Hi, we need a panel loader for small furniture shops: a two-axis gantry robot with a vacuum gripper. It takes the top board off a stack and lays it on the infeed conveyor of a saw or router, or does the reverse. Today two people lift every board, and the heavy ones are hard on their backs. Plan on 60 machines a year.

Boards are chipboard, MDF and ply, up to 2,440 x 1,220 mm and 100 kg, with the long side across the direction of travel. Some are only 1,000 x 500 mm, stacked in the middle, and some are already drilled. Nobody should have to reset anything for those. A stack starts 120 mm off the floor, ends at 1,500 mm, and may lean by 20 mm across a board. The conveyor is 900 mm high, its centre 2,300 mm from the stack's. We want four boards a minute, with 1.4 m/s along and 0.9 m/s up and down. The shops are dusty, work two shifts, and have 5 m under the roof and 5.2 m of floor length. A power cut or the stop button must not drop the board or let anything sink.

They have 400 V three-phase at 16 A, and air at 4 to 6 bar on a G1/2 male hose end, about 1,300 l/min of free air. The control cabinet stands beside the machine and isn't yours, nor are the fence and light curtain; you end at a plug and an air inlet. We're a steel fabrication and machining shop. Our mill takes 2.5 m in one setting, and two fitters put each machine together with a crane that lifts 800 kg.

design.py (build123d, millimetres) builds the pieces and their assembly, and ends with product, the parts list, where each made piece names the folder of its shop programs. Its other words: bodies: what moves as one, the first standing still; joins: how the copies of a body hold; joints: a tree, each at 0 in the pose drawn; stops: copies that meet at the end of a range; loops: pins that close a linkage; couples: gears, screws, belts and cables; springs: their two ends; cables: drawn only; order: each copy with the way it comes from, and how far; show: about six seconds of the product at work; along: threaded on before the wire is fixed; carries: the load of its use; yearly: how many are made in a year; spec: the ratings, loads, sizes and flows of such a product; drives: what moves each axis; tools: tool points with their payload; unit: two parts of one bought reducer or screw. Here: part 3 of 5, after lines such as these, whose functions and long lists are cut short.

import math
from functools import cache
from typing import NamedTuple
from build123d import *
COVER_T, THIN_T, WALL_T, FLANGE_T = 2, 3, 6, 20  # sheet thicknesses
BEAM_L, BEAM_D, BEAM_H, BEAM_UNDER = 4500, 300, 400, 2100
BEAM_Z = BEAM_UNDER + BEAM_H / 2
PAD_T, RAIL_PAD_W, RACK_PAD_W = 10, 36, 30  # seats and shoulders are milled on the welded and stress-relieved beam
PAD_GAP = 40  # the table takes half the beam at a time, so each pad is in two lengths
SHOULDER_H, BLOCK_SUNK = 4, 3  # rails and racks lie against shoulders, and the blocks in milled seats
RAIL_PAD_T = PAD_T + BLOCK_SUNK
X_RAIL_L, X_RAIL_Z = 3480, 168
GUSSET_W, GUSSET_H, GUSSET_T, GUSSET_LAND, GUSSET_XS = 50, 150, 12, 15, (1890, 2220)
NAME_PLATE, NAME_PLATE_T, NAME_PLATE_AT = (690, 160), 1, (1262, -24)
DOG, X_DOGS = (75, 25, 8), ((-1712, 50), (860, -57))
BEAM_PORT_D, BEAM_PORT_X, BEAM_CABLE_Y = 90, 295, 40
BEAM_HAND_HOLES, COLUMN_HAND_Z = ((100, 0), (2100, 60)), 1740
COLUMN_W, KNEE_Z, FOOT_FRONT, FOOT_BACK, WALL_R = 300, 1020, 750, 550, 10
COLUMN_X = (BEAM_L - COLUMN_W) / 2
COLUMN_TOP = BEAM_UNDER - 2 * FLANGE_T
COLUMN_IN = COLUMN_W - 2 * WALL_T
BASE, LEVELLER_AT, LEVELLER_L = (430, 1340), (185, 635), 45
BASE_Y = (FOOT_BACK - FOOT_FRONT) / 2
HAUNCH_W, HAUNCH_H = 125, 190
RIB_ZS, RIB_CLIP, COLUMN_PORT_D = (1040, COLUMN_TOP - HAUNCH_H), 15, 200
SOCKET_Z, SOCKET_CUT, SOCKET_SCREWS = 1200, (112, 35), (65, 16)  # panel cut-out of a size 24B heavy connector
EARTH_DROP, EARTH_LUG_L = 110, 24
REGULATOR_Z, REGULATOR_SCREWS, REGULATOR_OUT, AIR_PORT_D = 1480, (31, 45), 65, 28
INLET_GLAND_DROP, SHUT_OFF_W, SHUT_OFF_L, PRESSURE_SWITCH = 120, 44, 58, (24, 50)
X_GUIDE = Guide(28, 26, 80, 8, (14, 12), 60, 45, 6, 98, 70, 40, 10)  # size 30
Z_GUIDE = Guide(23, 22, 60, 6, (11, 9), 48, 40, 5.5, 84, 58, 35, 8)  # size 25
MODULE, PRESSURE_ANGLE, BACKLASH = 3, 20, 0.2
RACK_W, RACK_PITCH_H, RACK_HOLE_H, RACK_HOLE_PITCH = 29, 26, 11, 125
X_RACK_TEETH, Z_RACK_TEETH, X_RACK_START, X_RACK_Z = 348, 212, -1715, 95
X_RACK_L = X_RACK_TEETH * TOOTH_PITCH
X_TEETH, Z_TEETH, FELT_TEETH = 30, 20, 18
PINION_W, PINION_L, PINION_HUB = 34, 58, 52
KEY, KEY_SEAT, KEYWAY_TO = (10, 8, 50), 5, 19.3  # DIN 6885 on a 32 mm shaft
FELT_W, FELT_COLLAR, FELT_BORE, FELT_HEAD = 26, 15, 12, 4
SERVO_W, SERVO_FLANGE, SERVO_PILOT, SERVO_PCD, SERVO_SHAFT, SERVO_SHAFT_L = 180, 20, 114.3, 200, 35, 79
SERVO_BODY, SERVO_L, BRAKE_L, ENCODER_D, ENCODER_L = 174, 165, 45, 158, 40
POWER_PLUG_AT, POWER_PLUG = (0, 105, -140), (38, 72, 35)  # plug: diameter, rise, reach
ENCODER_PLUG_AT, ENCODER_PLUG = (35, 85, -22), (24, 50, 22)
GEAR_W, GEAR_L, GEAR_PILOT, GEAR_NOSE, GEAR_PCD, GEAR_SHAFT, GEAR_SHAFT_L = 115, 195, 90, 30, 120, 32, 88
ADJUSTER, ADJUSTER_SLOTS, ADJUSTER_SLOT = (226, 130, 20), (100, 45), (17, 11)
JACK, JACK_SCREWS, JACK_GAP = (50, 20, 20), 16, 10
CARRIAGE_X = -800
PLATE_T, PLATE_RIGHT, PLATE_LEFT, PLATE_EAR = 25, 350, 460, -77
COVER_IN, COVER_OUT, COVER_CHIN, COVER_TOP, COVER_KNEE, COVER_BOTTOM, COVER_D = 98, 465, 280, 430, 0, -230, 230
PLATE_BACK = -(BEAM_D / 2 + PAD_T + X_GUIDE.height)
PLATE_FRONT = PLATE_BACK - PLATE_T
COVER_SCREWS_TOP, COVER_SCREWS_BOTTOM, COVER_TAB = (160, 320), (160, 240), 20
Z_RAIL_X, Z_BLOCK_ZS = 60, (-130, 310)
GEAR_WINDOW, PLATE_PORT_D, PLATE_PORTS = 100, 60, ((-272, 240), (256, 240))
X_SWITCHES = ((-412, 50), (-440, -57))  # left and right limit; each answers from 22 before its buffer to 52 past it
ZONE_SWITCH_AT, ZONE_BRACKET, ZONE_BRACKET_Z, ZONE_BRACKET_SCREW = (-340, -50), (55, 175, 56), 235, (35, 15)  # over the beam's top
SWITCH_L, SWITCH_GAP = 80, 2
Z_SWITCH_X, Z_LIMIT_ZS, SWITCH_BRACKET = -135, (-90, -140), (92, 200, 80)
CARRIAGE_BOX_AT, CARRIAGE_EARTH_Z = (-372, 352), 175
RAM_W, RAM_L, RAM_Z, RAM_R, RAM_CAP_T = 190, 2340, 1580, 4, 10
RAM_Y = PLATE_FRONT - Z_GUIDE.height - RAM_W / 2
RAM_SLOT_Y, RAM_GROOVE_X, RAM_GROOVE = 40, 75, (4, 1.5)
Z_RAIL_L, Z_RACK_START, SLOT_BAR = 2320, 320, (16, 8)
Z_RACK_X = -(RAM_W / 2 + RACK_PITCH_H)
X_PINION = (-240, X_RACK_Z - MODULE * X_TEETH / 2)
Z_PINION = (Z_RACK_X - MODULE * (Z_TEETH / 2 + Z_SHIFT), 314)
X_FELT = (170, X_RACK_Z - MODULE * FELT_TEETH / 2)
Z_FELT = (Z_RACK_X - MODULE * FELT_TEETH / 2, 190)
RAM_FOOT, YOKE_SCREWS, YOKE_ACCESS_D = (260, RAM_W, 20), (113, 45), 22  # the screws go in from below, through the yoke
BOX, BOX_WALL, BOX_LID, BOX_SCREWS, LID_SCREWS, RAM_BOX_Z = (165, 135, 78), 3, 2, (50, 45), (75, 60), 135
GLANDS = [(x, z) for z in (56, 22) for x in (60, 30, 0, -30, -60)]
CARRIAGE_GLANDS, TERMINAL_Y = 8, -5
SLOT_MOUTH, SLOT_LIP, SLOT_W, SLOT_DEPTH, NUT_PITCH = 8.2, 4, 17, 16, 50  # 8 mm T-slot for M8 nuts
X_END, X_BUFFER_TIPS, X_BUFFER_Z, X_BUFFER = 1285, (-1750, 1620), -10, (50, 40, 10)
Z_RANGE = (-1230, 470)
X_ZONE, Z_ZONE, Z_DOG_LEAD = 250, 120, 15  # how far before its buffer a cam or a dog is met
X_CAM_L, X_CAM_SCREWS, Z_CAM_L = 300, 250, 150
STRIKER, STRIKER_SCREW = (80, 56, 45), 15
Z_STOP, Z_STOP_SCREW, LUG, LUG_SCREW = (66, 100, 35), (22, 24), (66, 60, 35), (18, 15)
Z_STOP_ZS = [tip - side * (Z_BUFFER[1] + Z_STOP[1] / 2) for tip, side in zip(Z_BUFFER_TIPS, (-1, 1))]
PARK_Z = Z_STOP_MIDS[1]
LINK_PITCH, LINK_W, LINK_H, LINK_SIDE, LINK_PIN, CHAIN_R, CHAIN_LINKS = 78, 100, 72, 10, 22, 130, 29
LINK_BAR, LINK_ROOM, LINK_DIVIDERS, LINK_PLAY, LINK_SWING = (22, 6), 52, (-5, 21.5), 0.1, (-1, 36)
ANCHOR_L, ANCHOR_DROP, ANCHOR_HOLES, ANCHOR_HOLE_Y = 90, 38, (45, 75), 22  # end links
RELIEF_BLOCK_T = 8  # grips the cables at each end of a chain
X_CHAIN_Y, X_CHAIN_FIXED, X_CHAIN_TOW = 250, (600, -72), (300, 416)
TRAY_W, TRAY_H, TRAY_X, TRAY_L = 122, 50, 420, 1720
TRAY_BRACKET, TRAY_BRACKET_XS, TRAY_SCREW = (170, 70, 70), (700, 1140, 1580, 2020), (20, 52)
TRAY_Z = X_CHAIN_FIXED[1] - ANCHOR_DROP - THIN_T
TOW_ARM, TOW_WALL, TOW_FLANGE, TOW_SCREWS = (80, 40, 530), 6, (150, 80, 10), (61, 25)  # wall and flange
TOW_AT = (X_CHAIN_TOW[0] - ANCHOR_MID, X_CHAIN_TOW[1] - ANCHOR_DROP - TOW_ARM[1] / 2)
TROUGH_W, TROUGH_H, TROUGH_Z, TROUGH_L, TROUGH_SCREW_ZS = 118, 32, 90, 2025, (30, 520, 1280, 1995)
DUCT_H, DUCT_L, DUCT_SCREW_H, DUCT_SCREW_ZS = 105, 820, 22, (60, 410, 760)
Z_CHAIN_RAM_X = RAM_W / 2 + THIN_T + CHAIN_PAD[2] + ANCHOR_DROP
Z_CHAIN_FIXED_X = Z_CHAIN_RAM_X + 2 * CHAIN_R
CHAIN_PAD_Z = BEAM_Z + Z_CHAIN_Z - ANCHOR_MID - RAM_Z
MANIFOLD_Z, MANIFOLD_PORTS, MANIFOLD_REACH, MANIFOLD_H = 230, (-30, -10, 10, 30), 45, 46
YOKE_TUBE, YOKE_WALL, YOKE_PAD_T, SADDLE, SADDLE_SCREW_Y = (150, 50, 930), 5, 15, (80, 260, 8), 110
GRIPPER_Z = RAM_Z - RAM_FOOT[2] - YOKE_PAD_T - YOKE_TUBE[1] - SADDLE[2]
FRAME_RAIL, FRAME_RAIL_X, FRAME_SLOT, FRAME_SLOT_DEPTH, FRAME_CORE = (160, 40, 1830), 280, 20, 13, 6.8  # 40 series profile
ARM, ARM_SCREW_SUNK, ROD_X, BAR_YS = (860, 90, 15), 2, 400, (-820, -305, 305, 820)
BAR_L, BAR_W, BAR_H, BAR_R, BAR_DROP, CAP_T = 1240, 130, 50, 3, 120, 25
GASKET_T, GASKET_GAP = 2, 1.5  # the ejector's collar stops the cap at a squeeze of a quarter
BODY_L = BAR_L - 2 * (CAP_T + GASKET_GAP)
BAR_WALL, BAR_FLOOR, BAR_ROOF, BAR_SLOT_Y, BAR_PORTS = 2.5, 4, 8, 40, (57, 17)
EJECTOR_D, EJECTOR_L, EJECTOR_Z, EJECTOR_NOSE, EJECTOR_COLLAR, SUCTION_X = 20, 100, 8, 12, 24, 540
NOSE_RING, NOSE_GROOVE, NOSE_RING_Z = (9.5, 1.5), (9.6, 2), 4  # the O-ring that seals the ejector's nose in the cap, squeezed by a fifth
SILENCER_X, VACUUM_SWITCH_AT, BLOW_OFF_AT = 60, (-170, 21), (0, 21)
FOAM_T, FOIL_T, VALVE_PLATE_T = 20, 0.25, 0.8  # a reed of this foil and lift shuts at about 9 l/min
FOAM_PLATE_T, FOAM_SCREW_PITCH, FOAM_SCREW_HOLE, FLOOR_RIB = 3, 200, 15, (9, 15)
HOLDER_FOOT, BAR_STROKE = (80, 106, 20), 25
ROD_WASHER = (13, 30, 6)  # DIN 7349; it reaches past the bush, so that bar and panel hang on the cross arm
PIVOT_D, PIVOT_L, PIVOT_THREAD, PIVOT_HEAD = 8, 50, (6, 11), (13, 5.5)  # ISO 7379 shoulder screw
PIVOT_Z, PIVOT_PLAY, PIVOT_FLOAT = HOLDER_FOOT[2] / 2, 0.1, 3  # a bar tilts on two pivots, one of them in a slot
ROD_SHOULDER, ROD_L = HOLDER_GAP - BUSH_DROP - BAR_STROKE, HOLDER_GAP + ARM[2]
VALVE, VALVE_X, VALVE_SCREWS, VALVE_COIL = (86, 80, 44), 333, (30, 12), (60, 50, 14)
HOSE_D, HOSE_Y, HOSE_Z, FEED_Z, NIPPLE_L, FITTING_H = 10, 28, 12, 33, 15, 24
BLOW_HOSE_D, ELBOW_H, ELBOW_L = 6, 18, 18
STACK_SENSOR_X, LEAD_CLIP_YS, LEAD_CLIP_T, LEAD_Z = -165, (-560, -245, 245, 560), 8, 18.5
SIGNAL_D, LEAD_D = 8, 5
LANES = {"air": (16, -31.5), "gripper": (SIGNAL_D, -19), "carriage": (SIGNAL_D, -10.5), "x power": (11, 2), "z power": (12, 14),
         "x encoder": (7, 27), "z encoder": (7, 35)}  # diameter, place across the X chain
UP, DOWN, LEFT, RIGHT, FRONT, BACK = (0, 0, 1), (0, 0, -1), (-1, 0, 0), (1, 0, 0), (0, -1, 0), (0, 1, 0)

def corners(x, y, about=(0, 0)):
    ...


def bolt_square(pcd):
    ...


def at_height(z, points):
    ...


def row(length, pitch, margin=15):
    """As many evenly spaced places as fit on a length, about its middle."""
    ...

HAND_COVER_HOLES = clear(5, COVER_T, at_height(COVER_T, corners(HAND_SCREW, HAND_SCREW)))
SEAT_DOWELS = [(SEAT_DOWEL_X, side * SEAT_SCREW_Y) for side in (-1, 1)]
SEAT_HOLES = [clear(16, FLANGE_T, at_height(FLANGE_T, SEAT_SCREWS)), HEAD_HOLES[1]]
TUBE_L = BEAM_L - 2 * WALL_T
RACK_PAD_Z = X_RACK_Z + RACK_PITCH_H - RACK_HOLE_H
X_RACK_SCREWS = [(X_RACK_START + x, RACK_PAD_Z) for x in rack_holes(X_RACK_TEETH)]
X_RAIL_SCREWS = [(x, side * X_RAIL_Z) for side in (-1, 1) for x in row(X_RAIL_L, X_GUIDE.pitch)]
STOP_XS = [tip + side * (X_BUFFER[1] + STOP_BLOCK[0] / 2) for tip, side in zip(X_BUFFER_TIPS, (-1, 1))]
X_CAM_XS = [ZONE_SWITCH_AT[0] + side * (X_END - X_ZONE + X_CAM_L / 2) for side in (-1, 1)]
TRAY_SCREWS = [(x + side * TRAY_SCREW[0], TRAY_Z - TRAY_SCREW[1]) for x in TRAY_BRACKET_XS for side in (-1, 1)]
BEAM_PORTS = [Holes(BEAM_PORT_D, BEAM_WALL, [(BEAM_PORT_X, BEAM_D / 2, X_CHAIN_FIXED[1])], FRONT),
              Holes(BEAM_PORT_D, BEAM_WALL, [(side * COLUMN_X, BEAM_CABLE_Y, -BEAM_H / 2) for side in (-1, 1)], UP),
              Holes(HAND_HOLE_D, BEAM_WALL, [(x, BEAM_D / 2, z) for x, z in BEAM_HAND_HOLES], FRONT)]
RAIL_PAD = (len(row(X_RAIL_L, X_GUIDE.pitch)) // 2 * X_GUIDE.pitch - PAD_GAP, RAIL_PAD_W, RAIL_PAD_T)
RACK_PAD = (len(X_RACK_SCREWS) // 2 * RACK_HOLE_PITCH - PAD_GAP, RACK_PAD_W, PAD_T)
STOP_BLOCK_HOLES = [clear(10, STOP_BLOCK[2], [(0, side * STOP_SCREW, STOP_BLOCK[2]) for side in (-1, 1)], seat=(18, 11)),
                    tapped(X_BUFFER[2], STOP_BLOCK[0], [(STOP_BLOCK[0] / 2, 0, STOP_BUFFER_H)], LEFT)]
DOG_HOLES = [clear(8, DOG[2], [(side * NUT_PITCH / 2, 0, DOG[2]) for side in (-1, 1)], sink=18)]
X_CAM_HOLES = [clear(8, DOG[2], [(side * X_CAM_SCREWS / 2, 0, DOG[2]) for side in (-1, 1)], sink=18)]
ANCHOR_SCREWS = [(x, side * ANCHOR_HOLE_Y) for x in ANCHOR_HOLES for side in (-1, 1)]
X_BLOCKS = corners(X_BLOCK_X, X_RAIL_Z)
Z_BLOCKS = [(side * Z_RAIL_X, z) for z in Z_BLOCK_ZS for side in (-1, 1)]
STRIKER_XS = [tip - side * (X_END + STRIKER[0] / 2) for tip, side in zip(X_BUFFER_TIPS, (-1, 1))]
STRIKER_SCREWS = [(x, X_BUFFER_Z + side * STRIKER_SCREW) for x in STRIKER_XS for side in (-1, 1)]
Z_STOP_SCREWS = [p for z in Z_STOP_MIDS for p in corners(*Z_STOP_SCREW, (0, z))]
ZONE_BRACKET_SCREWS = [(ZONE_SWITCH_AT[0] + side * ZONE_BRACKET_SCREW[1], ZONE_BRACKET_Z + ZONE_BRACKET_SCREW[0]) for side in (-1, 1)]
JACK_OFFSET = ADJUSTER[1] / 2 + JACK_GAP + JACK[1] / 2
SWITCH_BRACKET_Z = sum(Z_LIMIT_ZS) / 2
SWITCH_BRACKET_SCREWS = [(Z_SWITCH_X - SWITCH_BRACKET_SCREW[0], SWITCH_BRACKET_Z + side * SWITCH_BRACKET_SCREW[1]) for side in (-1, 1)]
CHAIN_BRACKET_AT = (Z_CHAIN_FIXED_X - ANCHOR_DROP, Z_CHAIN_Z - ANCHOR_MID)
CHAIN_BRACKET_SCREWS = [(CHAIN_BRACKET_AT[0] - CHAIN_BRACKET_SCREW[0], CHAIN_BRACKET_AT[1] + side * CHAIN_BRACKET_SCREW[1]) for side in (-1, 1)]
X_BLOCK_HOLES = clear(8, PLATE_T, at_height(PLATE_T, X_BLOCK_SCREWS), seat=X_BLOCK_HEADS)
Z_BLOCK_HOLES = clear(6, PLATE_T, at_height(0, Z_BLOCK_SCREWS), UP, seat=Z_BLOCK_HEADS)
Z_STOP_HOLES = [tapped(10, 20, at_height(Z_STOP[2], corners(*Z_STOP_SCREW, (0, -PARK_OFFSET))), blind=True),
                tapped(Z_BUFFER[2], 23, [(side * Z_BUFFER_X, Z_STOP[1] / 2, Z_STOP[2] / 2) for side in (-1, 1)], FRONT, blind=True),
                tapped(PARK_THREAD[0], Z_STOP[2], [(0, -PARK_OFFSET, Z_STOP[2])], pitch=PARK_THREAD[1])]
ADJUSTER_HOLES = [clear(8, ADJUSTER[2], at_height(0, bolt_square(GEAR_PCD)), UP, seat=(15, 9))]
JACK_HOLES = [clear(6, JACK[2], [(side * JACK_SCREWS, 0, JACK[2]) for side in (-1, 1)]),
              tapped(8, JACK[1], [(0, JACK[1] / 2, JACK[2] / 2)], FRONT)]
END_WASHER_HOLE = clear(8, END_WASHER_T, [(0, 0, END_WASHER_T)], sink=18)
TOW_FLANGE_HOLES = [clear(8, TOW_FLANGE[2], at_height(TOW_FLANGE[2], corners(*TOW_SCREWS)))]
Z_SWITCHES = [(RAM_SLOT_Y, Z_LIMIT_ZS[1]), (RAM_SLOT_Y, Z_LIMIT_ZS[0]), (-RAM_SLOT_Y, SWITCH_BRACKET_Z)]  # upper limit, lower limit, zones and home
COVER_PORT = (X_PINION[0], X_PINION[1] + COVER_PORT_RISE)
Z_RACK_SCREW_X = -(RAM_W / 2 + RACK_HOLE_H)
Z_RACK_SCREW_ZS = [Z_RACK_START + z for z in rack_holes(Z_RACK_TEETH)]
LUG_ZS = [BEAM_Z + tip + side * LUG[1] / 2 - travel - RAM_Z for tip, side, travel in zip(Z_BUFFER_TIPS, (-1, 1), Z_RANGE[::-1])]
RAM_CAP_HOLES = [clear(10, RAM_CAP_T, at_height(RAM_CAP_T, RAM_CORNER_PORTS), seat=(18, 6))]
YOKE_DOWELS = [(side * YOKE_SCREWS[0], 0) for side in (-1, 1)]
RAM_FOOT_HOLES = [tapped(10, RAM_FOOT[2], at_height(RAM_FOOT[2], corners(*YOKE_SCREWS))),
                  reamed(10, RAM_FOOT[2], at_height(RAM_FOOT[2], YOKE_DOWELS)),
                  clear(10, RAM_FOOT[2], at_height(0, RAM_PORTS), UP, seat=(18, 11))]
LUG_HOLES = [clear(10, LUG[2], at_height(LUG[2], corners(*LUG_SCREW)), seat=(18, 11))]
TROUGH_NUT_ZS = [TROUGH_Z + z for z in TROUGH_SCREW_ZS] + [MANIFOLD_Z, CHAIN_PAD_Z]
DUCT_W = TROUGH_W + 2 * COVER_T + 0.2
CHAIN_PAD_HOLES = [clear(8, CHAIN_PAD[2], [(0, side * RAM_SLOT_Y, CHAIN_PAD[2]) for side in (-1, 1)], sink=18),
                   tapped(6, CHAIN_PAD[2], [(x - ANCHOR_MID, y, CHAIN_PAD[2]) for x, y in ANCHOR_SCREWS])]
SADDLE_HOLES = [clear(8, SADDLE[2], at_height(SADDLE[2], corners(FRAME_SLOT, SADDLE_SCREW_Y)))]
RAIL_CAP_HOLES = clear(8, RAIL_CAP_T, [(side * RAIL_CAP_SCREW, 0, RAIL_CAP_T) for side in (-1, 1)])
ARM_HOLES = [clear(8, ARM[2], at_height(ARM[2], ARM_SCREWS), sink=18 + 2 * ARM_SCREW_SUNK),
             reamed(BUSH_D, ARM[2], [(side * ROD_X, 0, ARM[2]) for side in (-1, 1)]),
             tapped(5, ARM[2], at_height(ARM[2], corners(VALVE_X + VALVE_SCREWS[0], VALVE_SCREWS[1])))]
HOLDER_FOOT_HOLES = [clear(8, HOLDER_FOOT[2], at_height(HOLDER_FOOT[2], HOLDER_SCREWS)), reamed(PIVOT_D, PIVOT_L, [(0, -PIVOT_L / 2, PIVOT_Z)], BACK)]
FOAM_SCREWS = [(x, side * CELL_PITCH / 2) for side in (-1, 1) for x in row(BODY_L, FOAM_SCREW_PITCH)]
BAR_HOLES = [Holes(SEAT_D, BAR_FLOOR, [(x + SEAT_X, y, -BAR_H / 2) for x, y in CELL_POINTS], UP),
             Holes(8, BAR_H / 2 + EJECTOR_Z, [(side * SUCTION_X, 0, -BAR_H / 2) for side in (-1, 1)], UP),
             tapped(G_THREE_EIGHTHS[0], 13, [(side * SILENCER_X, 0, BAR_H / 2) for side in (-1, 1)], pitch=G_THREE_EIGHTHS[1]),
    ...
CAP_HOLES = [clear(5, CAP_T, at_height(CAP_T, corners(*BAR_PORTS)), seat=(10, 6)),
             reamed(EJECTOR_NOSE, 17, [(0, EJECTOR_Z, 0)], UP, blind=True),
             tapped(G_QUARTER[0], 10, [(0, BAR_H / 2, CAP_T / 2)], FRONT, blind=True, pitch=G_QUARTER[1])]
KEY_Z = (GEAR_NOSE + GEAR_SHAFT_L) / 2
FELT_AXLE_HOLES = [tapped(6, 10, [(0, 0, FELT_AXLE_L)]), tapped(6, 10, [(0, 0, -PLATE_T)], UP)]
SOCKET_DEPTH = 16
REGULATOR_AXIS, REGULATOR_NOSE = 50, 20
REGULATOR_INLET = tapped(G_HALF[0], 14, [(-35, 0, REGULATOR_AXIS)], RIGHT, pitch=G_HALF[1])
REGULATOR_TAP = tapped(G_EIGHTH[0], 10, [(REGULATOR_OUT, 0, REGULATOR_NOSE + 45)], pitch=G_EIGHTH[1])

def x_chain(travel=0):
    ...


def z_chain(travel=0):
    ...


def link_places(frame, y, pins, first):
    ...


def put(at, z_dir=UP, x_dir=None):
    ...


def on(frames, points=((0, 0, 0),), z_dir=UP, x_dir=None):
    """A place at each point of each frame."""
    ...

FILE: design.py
def at_depth(y, points):
    return [(x, y, z) for x, z in points]


def tooth_to_x_rack(centre, teeth):
    turn = (X_RACK_START - CARRIAGE_X - centre[0]) / (MODULE * teeth / 2)
    return math.sin(turn), 0, math.cos(turn)


def tooth_to_z_rack(centre, teeth):
    turn = (RAM_Z + Z_RACK_START - BEAM_Z - centre[1]) / (MODULE * teeth / 2)
    return math.cos(turn), 0, math.sin(turn)


BEAM = Pos(0, 0, BEAM_Z)
CARRIAGE = Pos(CARRIAGE_X, 0, BEAM_Z)
RAM = Pos(CARRIAGE_X, RAM_Y, RAM_Z)
GRIPPER = Pos(CARRIAGE_X, RAM_Y, GRIPPER_Z)
COLUMNS = [Pos(-COLUMN_X, 0, 0), Pos(COLUMN_X, 0, 0)]
HEADS = [put((side * COLUMN_X, 0, COLUMN_TOP), UP, (side, 0, 0)) for side in (-1, 1)]
LEVELLERS = on(COLUMNS, at_height(0, corners(*LEVELLER_AT, (0, BASE_Y))))
SOCKET = put((COLUMN_X, COLUMN_W / 2, SOCKET_Z), BACK)
REGULATOR = put((COLUMN_X, COLUMN_W / 2, REGULATOR_Z), BACK)
HAND_COVERS = on(BEAM, at_depth(BEAM_D / 2, BEAM_HAND_HOLES), BACK) + on(COLUMNS[1], [(0, COLUMN_W / 2, COLUMN_HAND_Z)], BACK)
PLATE = CARRIAGE * put((0, PLATE_BACK, 0), FRONT)
PAD_FACE = -BEAM_D / 2 - PAD_T
RAIL_FACE = -BEAM_D / 2 - RAIL_PAD_T
X_RAILS = on(BEAM, [(0, RAIL_FACE, side * X_RAIL_Z) for side in (-1, 1)], FRONT)
Z_RAILS = on(RAM, [(side * Z_RAIL_X, RAM_W / 2 + BLOCK_SUNK, RAM_L / 2) for side in (-1, 1)], BACK, UP)
STOPS = [BEAM * put((x, -BEAM_D / 2, X_BUFFER_Z), FRONT, way) for x, way in zip(STOP_XS, (RIGHT, LEFT))]
RAM_STOPS = [CARRIAGE * put((0, PLATE_FRONT - Z_STOP[2], z), BACK, way) for z, way in zip(Z_STOP_ZS, (RIGHT, LEFT))]
LUGS = on(RAM, [(0, RAM_W / 2, z) for z in LUG_ZS], BACK)
PARK = CARRIAGE * put((0, PLATE_FRONT, PARK_Z), BACK)
Z_DOGS = on(RAM, [(-RAM_W / 2, RAM_SLOT_Y, BEAM_Z + z - RAM_Z - travel - side * (DOG[0] / 2 - Z_DOG_LEAD))
                  for side, z, travel in zip((-1, 1), Z_LIMIT_ZS, Z_RANGE)], LEFT)
Z_CAMS = on(RAM, [(-RAM_W / 2, -RAM_SLOT_Y, BEAM_Z + SWITCH_BRACKET_Z - RAM_Z - travel - side * (Z_CAM_L / 2 - Z_ZONE))
                  for side, travel in zip((-1, 1), Z_RANGE)], LEFT)
X_CAMS = on(BEAM, [(x, ZONE_SWITCH_AT[1], BEAM_H / 2) for x in X_CAM_XS])
DOGS = on(BEAM, at_depth(-BEAM_D / 2, X_DOGS), FRONT) + Z_DOGS
X_DRIVE_AT = (X_PINION[0], PLATE_FRONT - ADJUSTER[2], X_PINION[1])
Z_DRIVE_AT = (Z_PINION[0], PLATE_BACK + ADJUSTER[2], Z_PINION[1])
DRIVES = [CARRIAGE * put(X_DRIVE_AT, BACK), CARRIAGE * put(Z_DRIVE_AT, FRONT, DOWN)]
SHAFTS = [CARRIAGE * put(X_DRIVE_AT, BACK, tooth_to_x_rack(X_PINION, X_TEETH)), CARRIAGE * put(Z_DRIVE_AT, FRONT, tooth_to_z_rack(Z_PINION, Z_TEETH))]
SHAFT_ENDS = on(SHAFTS, [(0, 0, GEAR_NOSE + 1 + PINION_L)])
SERVOS = on(DRIVES, [(0, 0, -GEAR_L)])
ENCODERS = on(SERVOS, [(0, 0, -SERVO_L - BRAKE_L)])
POWER_PLUGS = [servo * put(POWER_PLUG_AT, BACK, way) for servo, way in zip(SERVOS, (UP, DOWN))]
ENCODER_PLUGS = [encoder * put(ENCODER_PLUG_AT, BACK, way) for encoder, way in zip(ENCODERS, (UP, DOWN))]
JACKS = on(DRIVES, [(0, -JACK_OFFSET, ADJUSTER[2])], DOWN)
FELT_AXLES = [CARRIAGE * put((X_FELT[0], PLATE_BACK, X_FELT[1]), BACK, tooth_to_x_rack(X_FELT, FELT_TEETH)),
              CARRIAGE * put((Z_FELT[0], PLATE_FRONT, Z_FELT[1]), FRONT, tooth_to_z_rack(Z_FELT, FELT_TEETH))]
X_SENSORS = on(CARRIAGE, at_depth(-BEAM_D / 2 - DOG[2] - SWITCH_GAP, X_SWITCHES), FRONT)
Z_SENSORS = on(CARRIAGE, [(-RAM_W / 2 - DOG[2] - SWITCH_GAP, RAM_Y + y, z) for y, z in Z_SWITCHES], LEFT)
ZONE_SENSOR = CARRIAGE * Pos(*ZONE_SWITCH_AT, BEAM_H / 2 + DOG[2] + SWITCH_GAP)
BOXES = [CARRIAGE * put((CARRIAGE_BOX_AT[0], PLATE_FRONT, CARRIAGE_BOX_AT[1]), FRONT), RAM * put((0, -RAM_W / 2, RAM_BOX_Z), FRONT)]
EARTH_LUGS = [SOCKET * Pos(0, -EARTH_DROP, 0), CARRIAGE * put((CARRIAGE_BOX_AT[0], PLATE_FRONT, CARRIAGE_EARTH_Z), FRONT)]
GLAND_POINTS = at_depth(-BOX[1] / 2, GLANDS)
TOW = CARRIAGE * put((TOW_AT[0], PLATE_BACK, TOW_AT[1]), BACK)
TROUGH_FLOOR = RAM_W / 2 + THIN_T
MANIFOLD = RAM * put((TROUGH_FLOOR, 0, MANIFOLD_Z), RIGHT)
X_LINKS = link_places(BEAM, X_CHAIN_Y, x_chain(), 0)
Z_LINKS = link_places(CARRIAGE, RAM_Y, z_chain(), 90)
FIXED_ENDS = [X_LINKS[0], Z_LINKS[0] * Rot(180, 0, 0)]
TOWED_ENDS = [X_LINKS[-1] * Rot(180, 0, 0), Z_LINKS[-1]]
YOKE_Z = SADDLE[2] + YOKE_TUBE[1] / 2
ARMS = on(GRIPPER, [(0, y, 0) for y in BAR_YS])
VALVES = [ARMS[k] * put((side * VALVE_X, 0, ARM[2]), UP, (side, 0, 0)) for k in (0, 3) for side in (-1, 1)]
CLIPS = [ARMS[k] * put((side * (VALVE_X + VALVE_SCREWS[0]), way * VALVE_SCREWS[1], ARM[2]), UP, (way, 0, 0)) for k, way in ((1, -1), (2, 1)) for side in (-1, 1)]
LEAD_CLIPS = [GRIPPER * put((side * (FRAME_RAIL_X + FRAME_SLOT), y, 0), UP, (side, 0, 0)) for side in (-1, 1) for y in LEAD_CLIP_YS]
COIL_AT = (-8, 0, VALVE[2])
STACK_NUT = GRIPPER * Pos(STACK_SENSOR_X, 0, SADDLE[2] + YOKE_TUBE[1])
STACK_SENSOR = STACK_NUT * Pos(0, 0, 10 - SWITCH_L)  # it looks down between the inner bars, and sees a stack 300 mm before the foam lands
RAIL_CAPS = [GRIPPER * put((side * FRAME_RAIL_X, way * FRAME_RAIL[2] / 2, -FRAME_RAIL[1] / 2), (0, way, 0)) for way in (-1, 1) for side in (-1, 1)]
BARS = on(ARMS, [(0, 0, -BAR_DROP - BAR_H / 2)])
BOW_SIDES = (1, -1, 1, -1)  # the side of each bar on which its lead and its blow-off hose hang
ELBOWS = [bar * put((*BLOW_OFF_AT, BAR_H / 2), UP, (0, way, 0)) for bar, way in zip(BARS, BOW_SIDES)]
BAR_ENDS = [bar * put((side * BODY_L / 2, 0, 0), (side, 0, 0), (0, side, 0)) for bar in BARS for side in (-1, 1)]
HOLDERS = on(BARS, [(side * ROD_X, 0, BAR_H / 2) for side in (-1, 1)])
RODS = on(HOLDERS, [(0, 0, HOLDER_FOOT[2])])
PIVOTS = on(HOLDERS, [(0, 0, PIVOT_Z)])
FOAM_PLATES = on(BARS, [(0, 0, -BAR_H / 2 - VALVE_PLATE_T - FOIL_T - FOAM_PLATE_T)])


def chain_mouths(links):
    return [link * Pos(way * (ANCHOR_L - RELIEF_BLOCK_T / 2), 0, 0) for link, way in ((links[0], -1), (links[-1], 1))]


def screws_in(frames, holes):
    """A screw's place in each of these holes of each copy of a piece."""
    out, sunk = tuple(-v for v in holes.along), holes.seat[1] if holes.seat else 0
    return on(on(frames, holes.points, out), [(0, 0, -sunk)])


PLACES = {
    "Base plate": on(COLUMNS, [(0, BASE_Y, 0)]),
    "Column side": on(COLUMNS, [(-COLUMN_W / 2, 0, 0), (COLUMN_IN / 2, 0, 0)], RIGHT, BACK),
    "Column front": on(COLUMNS, z_dir=RIGHT, x_dir=BACK),
    "Column back": on(COLUMNS[0], z_dir=RIGHT, x_dir=BACK),
    "Inlet back": on(COLUMNS[1], z_dir=RIGHT, x_dir=BACK),
    "Column rib": on(COLUMNS, [(0, 0, z) for z in RIB_ZS]),
    "Haunch cheek": on(HEADS, [(-COLUMN_W / 2, -COLUMN_IN / 2, 0), (-COLUMN_W / 2, COLUMN_W / 2, 0)], FRONT),
    "Haunch plate": on(on(HEADS, [(-COLUMN_W / 2 - HAUNCH_W, 0, 0)], (HAUNCH_H, 0, HAUNCH_W), (HAUNCH_W, 0, -HAUNCH_H)), [(WALL_T * HAUNCH_W / HAUNCH_H, 0, 0)]),
    "Head plate": HEADS,
    "Levelling screw": on(LEVELLERS, [(0, 0, LEVELLER_L)]),
    "Levelling nut": on(LEVELLERS, [(0, 0, FLANGE_T)]),
    "Base socket": [SOCKET],
    "Socket screw": on(SOCKET, at_height(4, corners(*SOCKET_SCREWS))),
    "Earth lug": EARTH_LUGS,
    "Earth screw": on(EARTH_LUGS, [(0, 0, 1)]),
    "Filter regulator": [REGULATOR],
    "Regulator screw": on(REGULATOR, at_height(3, corners(*REGULATOR_SCREWS)[2:])),
    "Hose grommet": on(REGULATOR, [(REGULATOR_OUT, 0, 0)]),
    "Shut off valve": screws_in(REGULATOR, REGULATOR_INLET),
    "Pressure switch": screws_in(REGULATOR, REGULATOR_TAP),
    "Inlet gland": on(REGULATOR, [(REGULATOR_OUT, -INLET_GLAND_DROP, 0)]),
    "Hand cover": HAND_COVERS,
    "Hand cover screw": screws_in(HAND_COVERS, HAND_COVER_HOLES),
    "Beam": [BEAM],
    "Beam end": on(BEAM, [(-BEAM_L / 2, 0, 0), (TUBE_L / 2, 0, 0)], RIGHT, BACK),
    "Beam seat": on(HEADS, [(0, 0, FLANGE_T)]),
    "Gusset": [head * put((x - COLUMN_X - side * GUSSET_T / 2, side * BEAM_D / 2, 2 * FLANGE_T), (side, 0, 0), (0, side, 0))
               for head in HEADS for side in (-1, 1) for x in GUSSET_XS],
    "Rail pad": on(BEAM, at_depth(-BEAM_D / 2, corners((RAIL_PAD[0] + PAD_GAP) / 2, X_RAIL_Z)), FRONT),
    "Rack pad": on(BEAM, [(X_RACK_START + (X_RACK_L + side * (RACK_PAD[0] + PAD_GAP)) / 2, -BEAM_D / 2, RACK_PAD_Z) for side in (-1, 1)], FRONT),
    "Seat screw": screws_in(on(HEADS, [(0, 0, FLANGE_T)]), SEAT_HOLES[0]),
    "Seat dowel": on(HEADS, at_height(0, SEAT_DOWELS)),
    "Beam grommet": screws_in(BEAM, BEAM_PORTS[0]) + screws_in(BEAM, BEAM_PORTS[1])[1:],
    "X rail": X_RAILS,
    "X rail screw": on(BEAM, at_depth(RAIL_FACE - X_GUIDE.rail_h + X_GUIDE.seat[1], X_RAIL_SCREWS), FRONT),
    "X rack": on(BEAM, [(X_RACK_START, PAD_FACE, X_RACK_Z)], FRONT),
    "X rack screw": on(BEAM, at_depth(PAD_FACE - RACK_W + 9, X_RACK_SCREWS), FRONT),
    "Stop block": STOPS,

    "Stop screw": screws_in(STOPS, STOP_BLOCK_HOLES[0]),
    "X buffer": screws_in(STOPS, STOP_BLOCK_HOLES[1]),
    "Switch dog": DOGS,
    "Dog screw": screws_in(DOGS, DOG_HOLES[0]),
    "X cam": X_CAMS,
    "Z cam": Z_CAMS,
    "Cam screw": screws_in(X_CAMS, X_CAM_HOLES[0]) + screws_in(Z_CAMS, DOG_HOLES[0]),
    "Name plate": on(BEAM, at_depth(-BEAM_D / 2, [NAME_PLATE_AT]), FRONT),
    "Chain tray": on(BEAM, [(TRAY_X, X_CHAIN_Y, TRAY_Z)], RIGHT, BACK),
    "Tray bracket": on(BEAM, [(x, BEAM_D / 2, TRAY_Z) for x in TRAY_BRACKET_XS], LEFT, BACK),
    "Tray screw": on(BEAM, at_depth(BEAM_D / 2 + WALL_T, TRAY_SCREWS), BACK),
    "X block": [CARRIAGE * put((x, RAIL_FACE, z), FRONT, (x, 0, 0)) for x, z in X_BLOCKS],
    "Carriage plate": [PLATE],
    "X block screw": screws_in(PLATE, X_BLOCK_HOLES),
    "Z block": [CARRIAGE * put((x, PLATE_FRONT + BLOCK_SUNK - Z_GUIDE.height, z), BACK, (0, 0, z)) for x, z in Z_BLOCKS],
    "Z block screw": screws_in(PLATE, Z_BLOCK_HOLES),
    "Striker": on(CARRIAGE, [(x, PLATE_BACK + STRIKER[2], X_BUFFER_Z) for x in STRIKER_XS], FRONT),
    "Striker screw": on(CARRIAGE, at_depth(PLATE_FRONT, STRIKER_SCREWS), FRONT),
    "Ram stop": RAM_STOPS,
    "Ram stop screw": on(CARRIAGE, at_depth(PLATE_BACK, Z_STOP_SCREWS), BACK),
    "Z buffer": screws_in(RAM_STOPS, Z_STOP_HOLES[1]),
    "Park plunger": [PARK],
    "Park pin": [PARK],
    "Adjusting plate": on(DRIVES, [(0, 0, ADJUSTER[2])], DOWN),
    "Adjusting washer": on(DRIVES, at_height(0, corners(*ADJUSTER_SLOTS)), DOWN),
    "Adjusting plate screw": on(DRIVES, at_height(-2, corners(*ADJUSTER_SLOTS)), DOWN),
    "Jack block": JACKS,
    "Jack block screw": screws_in(JACKS, JACK_HOLES[0]),
    "Jack screw": on(DRIVES, [(0, -ADJUSTER[1] / 2 - 45, JACK[2] / 2)], FRONT),
    "Jack nut": screws_in(JACKS, JACK_HOLES[1]),
    "Gearbox": DRIVES,
    "Gearbox output": SHAFTS,
    "Gearbox input": DRIVES,
    "Gearbox screw": screws_in(on(DRIVES, [(0, 0, ADJUSTER[2])], DOWN), ADJUSTER_HOLES[0]),
    "Pinion key": on(SHAFTS, [(GEAR_SHAFT / 2 - KEY_SEAT, 0, KEY_Z)], RIGHT),
    "X pinion": on(SHAFT_ENDS[0], z_dir=DOWN),
    "Z pinion": on(SHAFT_ENDS[1], z_dir=DOWN),
    "End washer": SHAFT_ENDS,
    "Pinion screw": screws_in(SHAFT_ENDS, END_WASHER_HOLE),
    "X servo": SERVOS[:1],
    "X servo rotor": SERVOS[:1],
    "X brake": on(SERVOS[0], [(0, 0, -SERVO_L)]),
    "X encoder": ENCODERS[:1],
    "Z servo": SERVOS[1:],
    "Z servo rotor": SERVOS[1:],
    "Z brake": on(SERVOS[1], [(0, 0, -SERVO_L)]),
    "Z encoder": ENCODERS[1:],
    "Servo screw": on(SERVOS, at_height(-SERVO_FLANGE, bolt_square(SERVO_PCD)), DOWN),
    "Power plug": POWER_PLUGS,
    "Encoder plug": ENCODER_PLUGS,
    "Felt axle": FELT_AXLES,
    "Felt pinion": on(FELT_AXLES, [(0, 0, FELT_COLLAR)]),
    "Lubricator": screws_in(FELT_AXLES[0], FELT_AXLE_HOLES[1]) + screws_in(FELT_AXLES[1], FELT_AXLE_HOLES[0]),
    "Oil plug": screws_in(FELT_AXLES[0], FELT_AXLE_HOLES[0]) + screws_in(FELT_AXLES[1], FELT_AXLE_HOLES[1]),
    "Proximity switch": X_SENSORS + Z_SENSORS + [ZONE_SENSOR],
    "Sensor nut": on(CARRIAGE, at_depth(PLATE_FRONT, X_SWITCHES), FRONT)
    + [CARRIAGE * put((x, RAM_Y + y, z), way) for x, way in ((Z_SWITCH_X, RIGHT), (Z_SWITCH_X - WALL_T, LEFT)) for y, z in Z_SWITCHES]
    + [CARRIAGE * put((*ZONE_SWITCH_AT, z), way) for z, way in ((ZONE_BRACKET_Z, DOWN), (ZONE_BRACKET_Z + WALL_T, UP))] + [STACK_NUT],
    "Zone bracket": on(CARRIAGE, [(ZONE_SWITCH_AT[0], PLATE_BACK, ZONE_BRACKET_Z)], LEFT),
    "Zone bracket screw": on(CARRIAGE, at_depth(PLATE_BACK + WALL_T, ZONE_BRACKET_SCREWS), BACK),
    "Switch bracket": on(CARRIAGE, [(Z_SWITCH_X, PLATE_FRONT, SWITCH_BRACKET_Z)], UP, LEFT),
    "Switch bracket screw": on(CARRIAGE, at_depth(PLATE_FRONT - WALL_T, SWITCH_BRACKET_SCREWS), FRONT),
    "Tow flange": [TOW],
    "Tow arm": on(TOW, [(0, 0, TOW_FLANGE[2])]),
    "Tow screw": screws_in(TOW, TOW_FLANGE_HOLES[0]),
    "Chain bracket": on(CARRIAGE, at_depth(PLATE_FRONT, [CHAIN_BRACKET_AT]), UP, LEFT),
    "Chain bracket screw": on(CARRIAGE, at_depth(PLATE_FRONT - WALL_T, CHAIN_BRACKET_SCREWS), FRONT),
    "Left cover band": on(CARRIAGE, [(0, PLATE_FRONT, 0)], FRONT),
    "Left cover face": on(CARRIAGE, [(0, PLATE_FRONT - COVER_D + COVER_T, 0)], FRONT),
    "Right cover band": on(CARRIAGE, [(0, PLATE_FRONT, 0)], FRONT),
    "Right cover face": on(CARRIAGE, [(0, PLATE_FRONT - COVER_D + COVER_T, 0)], FRONT),
    "Cover screw": [CARRIAGE * put((side * x, PLATE_BACK - PLATE_T / 2, z), way)
                    for xs, z, way in ((COVER_SCREWS_TOP, COVER_TOP, UP), (COVER_SCREWS_BOTTOM, COVER_BOTTOM, DOWN)) for side in (-1, 1) for x in xs],
    "Cover grommet": on(CARRIAGE, at_depth(PLATE_FRONT - COVER_D, [COVER_PORT]), FRONT),
    "Carriage box": BOXES[:1],
    "Gripper box": BOXES[1:],
    "Terminal module": on(BOXES, [(0, 0, BOX_WALL)]),
    "Box screw": on(BOXES, at_height(BOX_WALL + 1, corners(*BOX_SCREWS))),
    "Box lid": on(BOXES, [(0, 0, BOX[2])]),
    "Lid screw": on(BOXES, at_height(BOX[2] + BOX_LID, corners(*LID_SCREWS))),
    "Trunk gland": on(BOXES, GLAND_POINTS[:1], FRONT),
    "Lead gland": on(BOXES[0], GLAND_POINTS[1:CARRIAGE_GLANDS], FRONT) + on(BOXES[1], GLAND_POINTS[1:], FRONT),
    "Ram": [RAM],
    "Slot bar": on(Z_RAILS, [(0, 0, -BLOCK_SUNK - SLOT_LIP - SLOT_BAR[1])]),
    "Z rail": Z_RAILS,
    "Z rail screw": on(Z_RAILS, [(x, 0, Z_GUIDE.rail_h - Z_GUIDE.seat[1]) for x in row(Z_RAIL_L, Z_GUIDE.pitch)]),
    "Z rack": on(RAM, [(Z_RACK_X, RAM_W / 2, Z_RACK_START)], BACK, UP),
    "Z rack screw": on(RAM, [(Z_RACK_SCREW_X, RAM_W / 2 + RACK_W - 9, z) for z in Z_RACK_SCREW_ZS], BACK),
    "Ram cap": on(RAM, [(0, 0, RAM_L)]),
    "Ram cap screw": screws_in(RAM * Pos(0, 0, RAM_L), RAM_CAP_HOLES[0]),
    "Ram foot": on(RAM, [(0, 0, -RAM_FOOT[2])]),
    "Ram foot screw": screws_in(RAM * Pos(0, 0, -RAM_FOOT[2]), RAM_FOOT_HOLES[2]),
    "Catch lug": LUGS,
    "Lug screw": screws_in(LUGS, LUG_HOLES[0]),
    "Chain trough": on(RAM, [(RAM_W / 2, 0, TROUGH_Z)], UP, FRONT),
    "Trough screw": on(RAM, [(TROUGH_FLOOR, side * RAM_SLOT_Y, TROUGH_Z + z) for z in TROUGH_SCREW_ZS for side in (-1, 1)], RIGHT),
    "Trough nut": on(RAM, [(RAM_W / 2, side * RAM_SLOT_Y, z) for z in TROUGH_NUT_ZS for side in (-1, 1)], RIGHT),
    "Dog nut": Z_DOGS + Z_CAMS,
    "Chain pad": on(RAM, [(TROUGH_FLOOR, 0, CHAIN_PAD_Z)], RIGHT),
    "Chain pad screw": screws_in(RAM * put((TROUGH_FLOOR, 0, CHAIN_PAD_Z), RIGHT), CHAIN_PAD_HOLES[0]),
    "Air manifold": [MANIFOLD],
    "Manifold screw": on(MANIFOLD, [(0, side * RAM_SLOT_Y, 7) for side in (-1, 1)]),
    "Duct cover": on(RAM, [(RAM_W / 2 + DUCT_H, 0, TROUGH_Z)], UP, BACK),
    "Duct nut": [RAM * put((RAM_W / 2 + DUCT_SCREW_H, side * (TROUGH_W / 2 - THIN_T), TROUGH_Z + z), (0, -side, 0)) for side in (-1, 1) for z in DUCT_SCREW_ZS],
    "Duct screw": [RAM * put((RAM_W / 2 + DUCT_SCREW_H, side * DUCT_W / 2, TROUGH_Z + z), (0, side, 0)) for side in (-1, 1) for z in DUCT_SCREW_ZS],
    "Chain fixed end": FIXED_ENDS,
    "Chain towed end": TOWED_ENDS,
    "X strain relief": chain_mouths(X_LINKS),
    "Z strain relief": chain_mouths(Z_LINKS),
    "Fixed end screw": on(FIXED_ENDS[0], [(-x, y, LINK_BAR[1] - ANCHOR_DROP) for x, y in ANCHOR_SCREWS]),
    "Fixed end nut": on(FIXED_ENDS[0], [(-x, y, -ANCHOR_DROP - THIN_T) for x, y in ANCHOR_SCREWS], DOWN),
    "Bracket end screw": on(FIXED_ENDS[1], [(-x, y, LINK_BAR[1] - ANCHOR_DROP) for x, y in ANCHOR_SCREWS]),
    "Towed end screw": on(TOWED_ENDS, at_height(LINK_BAR[1] - ANCHOR_DROP, ANCHOR_SCREWS)),
    "X chain link": X_LINKS[1:-1],
    "Z chain link": Z_LINKS[1:-1],
    "X chain pin": [link * put((0, side * LINK_W / 2, 0), (0, side, 0)) for link in X_LINKS[1:] for side in (-1, 1)],
    "Z chain pin": [link * put((0, side * LINK_W / 2, 0), (0, side, 0)) for link in Z_LINKS[1:] for side in (-1, 1)],
    "Yoke tube": on(GRIPPER, [(0, 0, YOKE_Z)]),
    "Yoke end": on(GRIPPER, [(-YOKE_TUBE[2] / 2 - THIN_T, 0, YOKE_Z), (YOKE_TUBE[2] / 2, 0, YOKE_Z)], RIGHT, BACK),
    "Yoke pad": on(GRIPPER, [(0, 0, SADDLE[2] + YOKE_TUBE[1])]),
    "Saddle": on(GRIPPER, [(side * FRAME_RAIL_X, 0, 0) for side in (-1, 1)]),
    "Yoke screw": on(GRIPPER, at_height(SADDLE[2] + YOKE_TUBE[1], corners(*YOKE_SCREWS)), DOWN),
    "Yoke dowel": on(GRIPPER, at_height(SADDLE[2] + YOKE_TUBE[1], YOKE_DOWELS)),
    "Frame rail": on(GRIPPER, [(side * FRAME_RAIL_X, 0, -FRAME_RAIL[1] / 2) for side in (-1, 1)], FRONT),
    "Rail cap": RAIL_CAPS,
    "Rail cap screw": screws_in(RAIL_CAPS, RAIL_CAP_HOLES),
    "Saddle screw": screws_in(on(GRIPPER, [(side * FRAME_RAIL_X, 0, 0) for side in (-1, 1)]), SADDLE_HOLES[0]),
    "Saddle nut": on(GRIPPER, [(x, y, 0) for side in (-1, 1) for x, y in corners(FRAME_SLOT, SADDLE_SCREW_Y, (side * FRAME_RAIL_X, 0))], UP, BACK),
    "Cross arm": ARMS,
    "Arm screw": on(screws_in(ARMS, ARM_HOLES[0]), [(0, 0, -ARM_SCREW_SUNK)]),
    "Arm nut": on(ARMS, [(side * FRAME_RAIL_X + x, 0, 0) for side in (-1, 1) for x in (-FRAME_SLOT, FRAME_SLOT)], UP, BACK),
    "Guide bush": on(ARMS, [(side * ROD_X, 0, 0) for side in (-1, 1)]),
    "Holder rod": RODS[0::2],
    "Slotted rod": RODS[1::2],
    "Pivot screw": screws_in(HOLDERS, HOLDER_FOOT_HOLES[1]),
    "Pivot nut": on(PIVOTS, [(0, PIVOT_L / 2, 0)], BACK),
    "Holder spring": RODS,
    "Holder foot": HOLDERS,
    "Holder screw": screws_in(HOLDERS, HOLDER_FOOT_HOLES[0]),
    "Holder nut": on(HOLDERS, [(0, side * BAR_SLOT_Y, 0) for side in (-1, 1)]),
    "Rod washer": on(RODS, [(0, 0, ROD_L)]),
    "Rod nut": on(RODS, [(0, 0, ROD_L + ROD_WASHER[2])]),
    "Bar body": BARS,
    "Ejector": on(BAR_ENDS, [(0, EJECTOR_Z, 0)]),
    "Nose seal": on(BAR_ENDS, [(0, EJECTOR_Z, NOSE_RING_Z)]),
    "Cap gasket": BAR_ENDS,
    "End cap": on(BAR_ENDS, [(0, 0, GASKET_GAP)]),
    "End cap screw": screws_in(on(BAR_ENDS, [(0, 0, GASKET_GAP)]), CAP_HOLES[0]),
    "Hose fitting": screws_in(on(BAR_ENDS, [(0, 0, GASKET_GAP)]), CAP_HOLES[2]),
    "Silencer": screws_in(BARS, BAR_HOLES[2]),
    "Vacuum switch": on(BARS, [(*VACUUM_SWITCH_AT, BAR_H / 2)]),
    "Blow off elbow": ELBOWS,
    "Valve plate": on(BARS, [(0, 0, -BAR_H / 2 - VALVE_PLATE_T)]),
    "Reed foil": on(BARS, [(0, 0, -BAR_H / 2 - VALVE_PLATE_T - FOIL_T)]),
    "Foam plate": FOAM_PLATES,
    "Foam screw": on(FOAM_PLATES, at_height(0, FOAM_SCREWS), DOWN),
    "Foam strip": on(FOAM_PLATES, [(0, 0, -FOAM_T)]),
    "Solenoid valve": VALVES,
    "Valve coil": on(VALVES, [COIL_AT]),
    "Valve screw": on(VALVES, [(VALVE_SCREWS[0], side * VALVE_SCREWS[1], VALVE[2] - 6) for side in (-1, 1)]),
    "Hose clip": CLIPS,
    "Clip screw": on(CLIPS, [(0, 0, 3)]),
    "Lead clip": LEAD_CLIPS,
    "Lead clip screw": on(LEAD_CLIPS, [(0, 0, LEAD_CLIP_T)]),
    "Lead clip nut": on(LEAD_CLIPS, x_dir=BACK),
    "Stack sensor": [STACK_SENSOR],
}


# ---------------------------------------------------------------- cables and hoses

def spot(frame, *points):
    return [(frame * Pos(*p)).position for p in points]


def listed(vector):
    return [round(v, 3) for v in vector]


def run(body, points, radius):
    """A cable's way along straights through the points, with each corner rounded."""
    legs = [b - a for a, b in zip(points, points[1:])]
    way = [(points[0], legs[0])]
    for corner, before, after in zip(points[1:], legs, legs[1:]):
        back = radius * math.tan(math.radians(before.get_angle(after)) / 2)
        way += [(corner - before.normalized() * back, before), (corner + after.normalized() * back, after)]
    way.append((points[-1], legs[-1]))
    return [[body, listed(p), listed(d.normalized())] for k, (p, d) in enumerate(way) if k == len(way) - 1 or (way[k + 1][0] - p).length > 1]


def through_chain(axis, links, lane):
    return [[f"{axis} link {k}", listed(a), listed(b - a)] for k, link in enumerate(links[1:-1], 1)
            for a, b in [spot(link, (LINK_PITCH / 2, lane, 0), (LINK_PITCH / 2 + 1, lane, 0))]]


def trunk(name, pole, onward):
    """From the base socket or the regulator, up the column, along the beam, through the X chain, and on along the carriage."""
    d, lane = LANES[name]
    y, z, radius = BEAM_CABLE_Y - lane, X_CHAIN_FIXED[1], max(3.4 * d, 26)
    start, = spot(REGULATOR, (REGULATOR_OUT, 0, REGULATOR_NOSE)) if pole is None else spot(SOCKET, (18 * pole - 45, 0, -SOCKET_DEPTH))
    rise = [start, Vector(start.X, y, start.Z), Vector(start.X, y, start.Z + 100), Vector(COLUMN_X, y, RIB_ZS[1] - 50)]
    along = spot(BEAM, (COLUMN_X, y, z), (BEAM_PORT_X - lane, y, z), (BEAM_PORT_X - lane, X_CHAIN_Y + lane, z))
    return (run("frame", rise + along + spot(X_LINKS[0], (-LINK_PITCH / 2, lane, 0)), 55) + through_chain("x", X_LINKS, lane)
            + run("carriage", spot(X_LINKS[-1], (LINK_PITCH / 2, lane, 0)) + onward, radius))


def to_z_chain(name, turn_x, port, lane):
    """From the tow arm through the right port of the carriage plate, and up the Z chain from below."""
    x, z = PLATE_PORTS[1][0] + port, PLATE_PORTS[1][1]
    y, top, low = RAM_Y + lane, X_CHAIN_TOW[1], z - 140
    onward = spot(CARRIAGE, (turn_x, X_CHAIN_Y + LANES[name][1], top), (turn_x, 110, top), (x, -60, z), (x, y, z), (x, y, low), (Z_CHAIN_FIXED_X, y, low))
    return trunk(name, None if name == "air" else 5, onward + spot(Z_LINKS[0], (-LINK_PITCH / 2, lane, 0))) + through_chain("z", Z_LINKS, lane)


def to_left_cover(name, across, up):
    """From the tow arm over the Z drive and through the left port of the carriage plate."""
    x, z = PLATE_PORTS[0][0] + across, PLATE_PORTS[0][1] + up
    return spot(CARRIAGE, (x, X_CHAIN_Y + LANES[name][1], X_CHAIN_TOW[1]), (x, 100, X_CHAIN_TOW[1]), (x, -110, z), (x, PLATE_FRONT - GLANDS[0][1], z))


def to_x_servo(across, up, plug, size):
    x, y, z = COVER_PORT[0] + across, PLATE_FRONT - COVER_D, COVER_PORT[1] + up
    return spot(CARRIAGE, (x, y + 40, z), (x, y - 20, z)) + spot(plug, (size[2] + 20, 0, size[1]), (size[2], 0, size[1]))


def to_z_servo(name, turn_x, plug, size):
    end, = spot(plug, (size[2], 0, size[1]))
    turn, = spot(CARRIAGE, (turn_x, X_CHAIN_Y + LANES[name][1], X_CHAIN_TOW[1]))
    y = max(turn.Y, end.Y + 40)
    return [turn, Vector(turn.X, y, end.Z), Vector(end.X, y, end.Z), end]


def into_box(box, gland, drop):
    """Up through a gland to its terminal."""
    x, y, z = GLAND_POINTS[gland]
    return spot(BOXES[box], (x, y - drop, z), (x, TERMINAL_Y, z))


def cable(d, through, finish="black rubber"):
    return {"d": d, "finish": finish, "through": through}


def switch_lead(sensor, gland):
    end, clear_of_it = spot(sensor, (0, 0, SWITCH_L), (0, 0, SWITCH_L + 20))
    under, terminal = into_box(0, gland, 70)
    if sensor in X_SENSORS:
        way = [clear_of_it, Vector(clear_of_it.X, clear_of_it.Y, under.Z - 90)]
    else:
        x = CARRIAGE_X + X_PINION[0] - SERVO_W / 2 - 10 - 6 * gland
        way = [Vector(x + 70, end.Y, end.Z), Vector(x, end.Y, end.Z + 90), Vector(x, end.Y, under.Z - 90)]
    return cable(LEAD_D, run("carriage", [end, *way, under, terminal], 18))


def zone_lead(gland):
    """From the switch over the beam through the left port of the carriage plate."""
    end, over = spot(ZONE_SENSOR, (0, 0, SWITCH_L), (0, 0, SWITCH_L + 22))
    under, terminal = into_box(0, gland, 100)
    x, z = PLATE_PORTS[0][0] - 14, PLATE_PORTS[0][1] - 12
    behind, ahead = spot(CARRIAGE, (x, PLATE_BACK + 45, z), (x, PLATE_FRONT - 50, z))
    return cable(LEAD_D, run("carriage", [end, over, over + Vector(20, -40, 0), behind, ahead, Vector(ahead.X, ahead.Y, under.Z), under, terminal], 17))


def pressure_lead():
    """From the pressure switch through its gland into the column, and down to the base socket."""
    height = REGULATOR_TAP.points[0][2] + PRESSURE_SWITCH[1] - 10
    outside = spot(REGULATOR, *[(REGULATOR_OUT, -drop, z) for drop, z in ((PRESSURE_SWITCH[0] / 2, height), (INLET_GLAND_DROP, height), (INLET_GLAND_DROP, -40))])
    return cable(LEAD_D, run("frame", outside + spot(SOCKET, (45, 10, -40), (45, 10, -SOCKET_DEPTH)), 20))


def hose_arch(bar, side, y):
    """From a cross arm over to the fitting on a bar's end cap; it leans in as much as a column's haunch does."""
    x, top = side * (BAR_L - CAP_T) / 2, ARM[2] + HOSE_Z
    return [["ram", listed(*spot(ARMS[bar], (side * (ROD_X + 50), y, top))), [side, 0, 0]],
            [f"bar {bar + 1}", listed(*spot(ARMS[bar], (x - side * 9, 0, FITTING_H + 30 - BAR_DROP))), listed(Vector(side * HAUNCH_W, 0, -HAUNCH_H).normalized())],
            [f"bar {bar + 1}", listed(*spot(ARMS[bar], (x, 0, FITTING_H - BAR_DROP))), list(DOWN)]]


def valve_hoses(k):
    """The feed of one corner valve, and its hoses to the ends of the outer and the inner bar."""
    side, way = (-1, 1)[k % 2], (-1, 1)[k // 2]
    outer, inner = ((0, 1), (3, 2))[k // 2]
    port, lane = VALVE[0] / 2 + NIPPLE_L, VALVE[0] / 2 + NIPPLE_L + 45
    x, y, z = side * (VALVE_X - lane), MANIFOLD_PORTS[(0, 1, 3, 2)[k]], ARM[2] + FEED_Z
    drop = spot(RAM, (Z_CHAIN_RAM_X, y, MANIFOLD_Z - MANIFOLD_REACH), (Z_CHAIN_RAM_X, y, 0))
    across = [(Z_CHAIN_RAM_X, way * 200, z), (x, way * 200, z)] if side < 0 else [(x, way * 130, z)]
    feed = drop + spot(GRIPPER, *across) + spot(VALVES[k], (-lane, 0, FEED_Z), (-port, 0, FEED_Z))
    link = spot(VALVES[k], (-port, 0, HOSE_Z), (-lane, 0, HOSE_Z)) + spot(ARMS[inner], *[(u, way * HOSE_Y, ARM[2] + HOSE_Z) for u in (x, side * ROD_X)])
    return [cable(HOSE_D, through, "#2a2e36 plastic") for through in (
        run("ram", feed, 35),
        [["ram", listed(*spot(VALVES[k], (port, HOSE_Y, HOSE_Z))), [side, 0, 0]]] + hose_arch(outer, side, side * HOSE_Y),
        run("ram", link, 35) + hose_arch(inner, side, way * HOSE_Y))]


def blow_off_hose(k):
    """From a corner valve to the middle of one bar, where it hangs in a slack bow."""
    side, way, bar = (-1, 1)[k % 2], (-1, 1)[k // 2], k
    port, = spot(VALVES[k], (-VALVE[0] / 2 - NIPPLE_L, HOSE_Y, HOSE_Z))
    y = BAR_YS[bar] + BOW_SIDES[bar] * 130
    if side == way:
        way_in = [Vector(CARRIAGE_X, port.Y, port.Z)] + spot(GRIPPER, (0, y, ARM[2] + HOSE_Z))
    else:
        x = port.X - CARRIAGE_X - side * 25
        way_in = [Vector(CARRIAGE_X + x, port.Y, port.Z)] + spot(GRIPPER, (x, y, HOSE_Z), (0, y, HOSE_Z))
    end = [f"bar {bar + 1}", listed(*spot(ELBOWS[bar], (ELBOW_L, 0, ELBOW_H))), [0, -BOW_SIDES[bar], 0]]
    return cable(BLOW_HOSE_D, run("ram", [port] + way_in + spot(GRIPPER, (0, y, -20)), 21) + [end], "#2a2e36 plastic")


def along_frame(gland, x, y):
    """From the gripper's box down to a frame rail, and along it to y; leads to the rear pass over the yoke."""
    under, terminal = into_box(1, gland, 70 - 6 * (gland % 5))
    start, low, high = under.Y - RAM_Y, LEAD_Z, under.Z - GRIPPER_Z
    over = [(x, start - 70, low)] if y < 0 else [(x, YOKE_TUBE[0] / 2, YOKE_Z + 38), (x, SADDLE[1] / 2 + 20, low)]
    return [terminal, under] + spot(GRIPPER, (x, start, high - 25), *over, (x, y, low))

def coil_lead(k, gland):
    side, way = (-1, 1)[k % 2], (-1, 1)[k // 2]
    x, y, z = side * (VALVE_X + COIL_AT[0]), BAR_YS[-1] - VALVE_COIL[1] / 2, ARM[2] + VALVE[2] + VALVE_COIL[2] / 2
    return cable(LEAD_D, run("ram", along_frame(gland, side * (FRAME_RAIL_X + 6), way * (y - 160)) + spot(GRIPPER, (x, way * (y - 50), z), (x, way * y, z)), 17))


def vacuum_lead(bar, gland):
    """The lead hangs in a slack bow from the frame rail to the top of the bar's vacuum switch."""
    back, x = BOW_SIDES[bar], -FRAME_RAIL_X + (0, 6, 6, 0)[bar]
    y = BAR_YS[bar] + back * 110
    top, = spot(BARS[bar], (VACUUM_SWITCH_AT[0], VACUUM_SWITCH_AT[1] + back * 9, BAR_H / 2 + 32))
    turn = spot(GRIPPER, (VACUUM_SWITCH_AT[0], y, LEAD_Z), (VACUUM_SWITCH_AT[0], y, -10))
    return cable(LEAD_D, run("ram", along_frame(gland, x, y) + turn, 17) + [[f"bar {bar + 1}", listed(top), [0, -back, 0]]])


def stack_lead(gland):
    end, = spot(STACK_SENSOR, (0, 0, SWITCH_L))
    under, terminal = into_box(1, gland, 74)
    y = RAM_Y - RAM_W / 2 - 9
    way = [Vector(end.X, end.Y, under.Z), Vector(end.X, y, under.Z), Vector(under.X - 45, y, under.Z)]
    return cable(LEAD_D, run("ram", [end, *way, under, terminal], 17))


def earth_wire(body, points, lug):
    return cable(LEAD_D, [[body, listed(p), list(DOWN)] for p in points + spot(lug, (0, EARTH_LUG_L, 3.2))], "#7fae2a plastic")
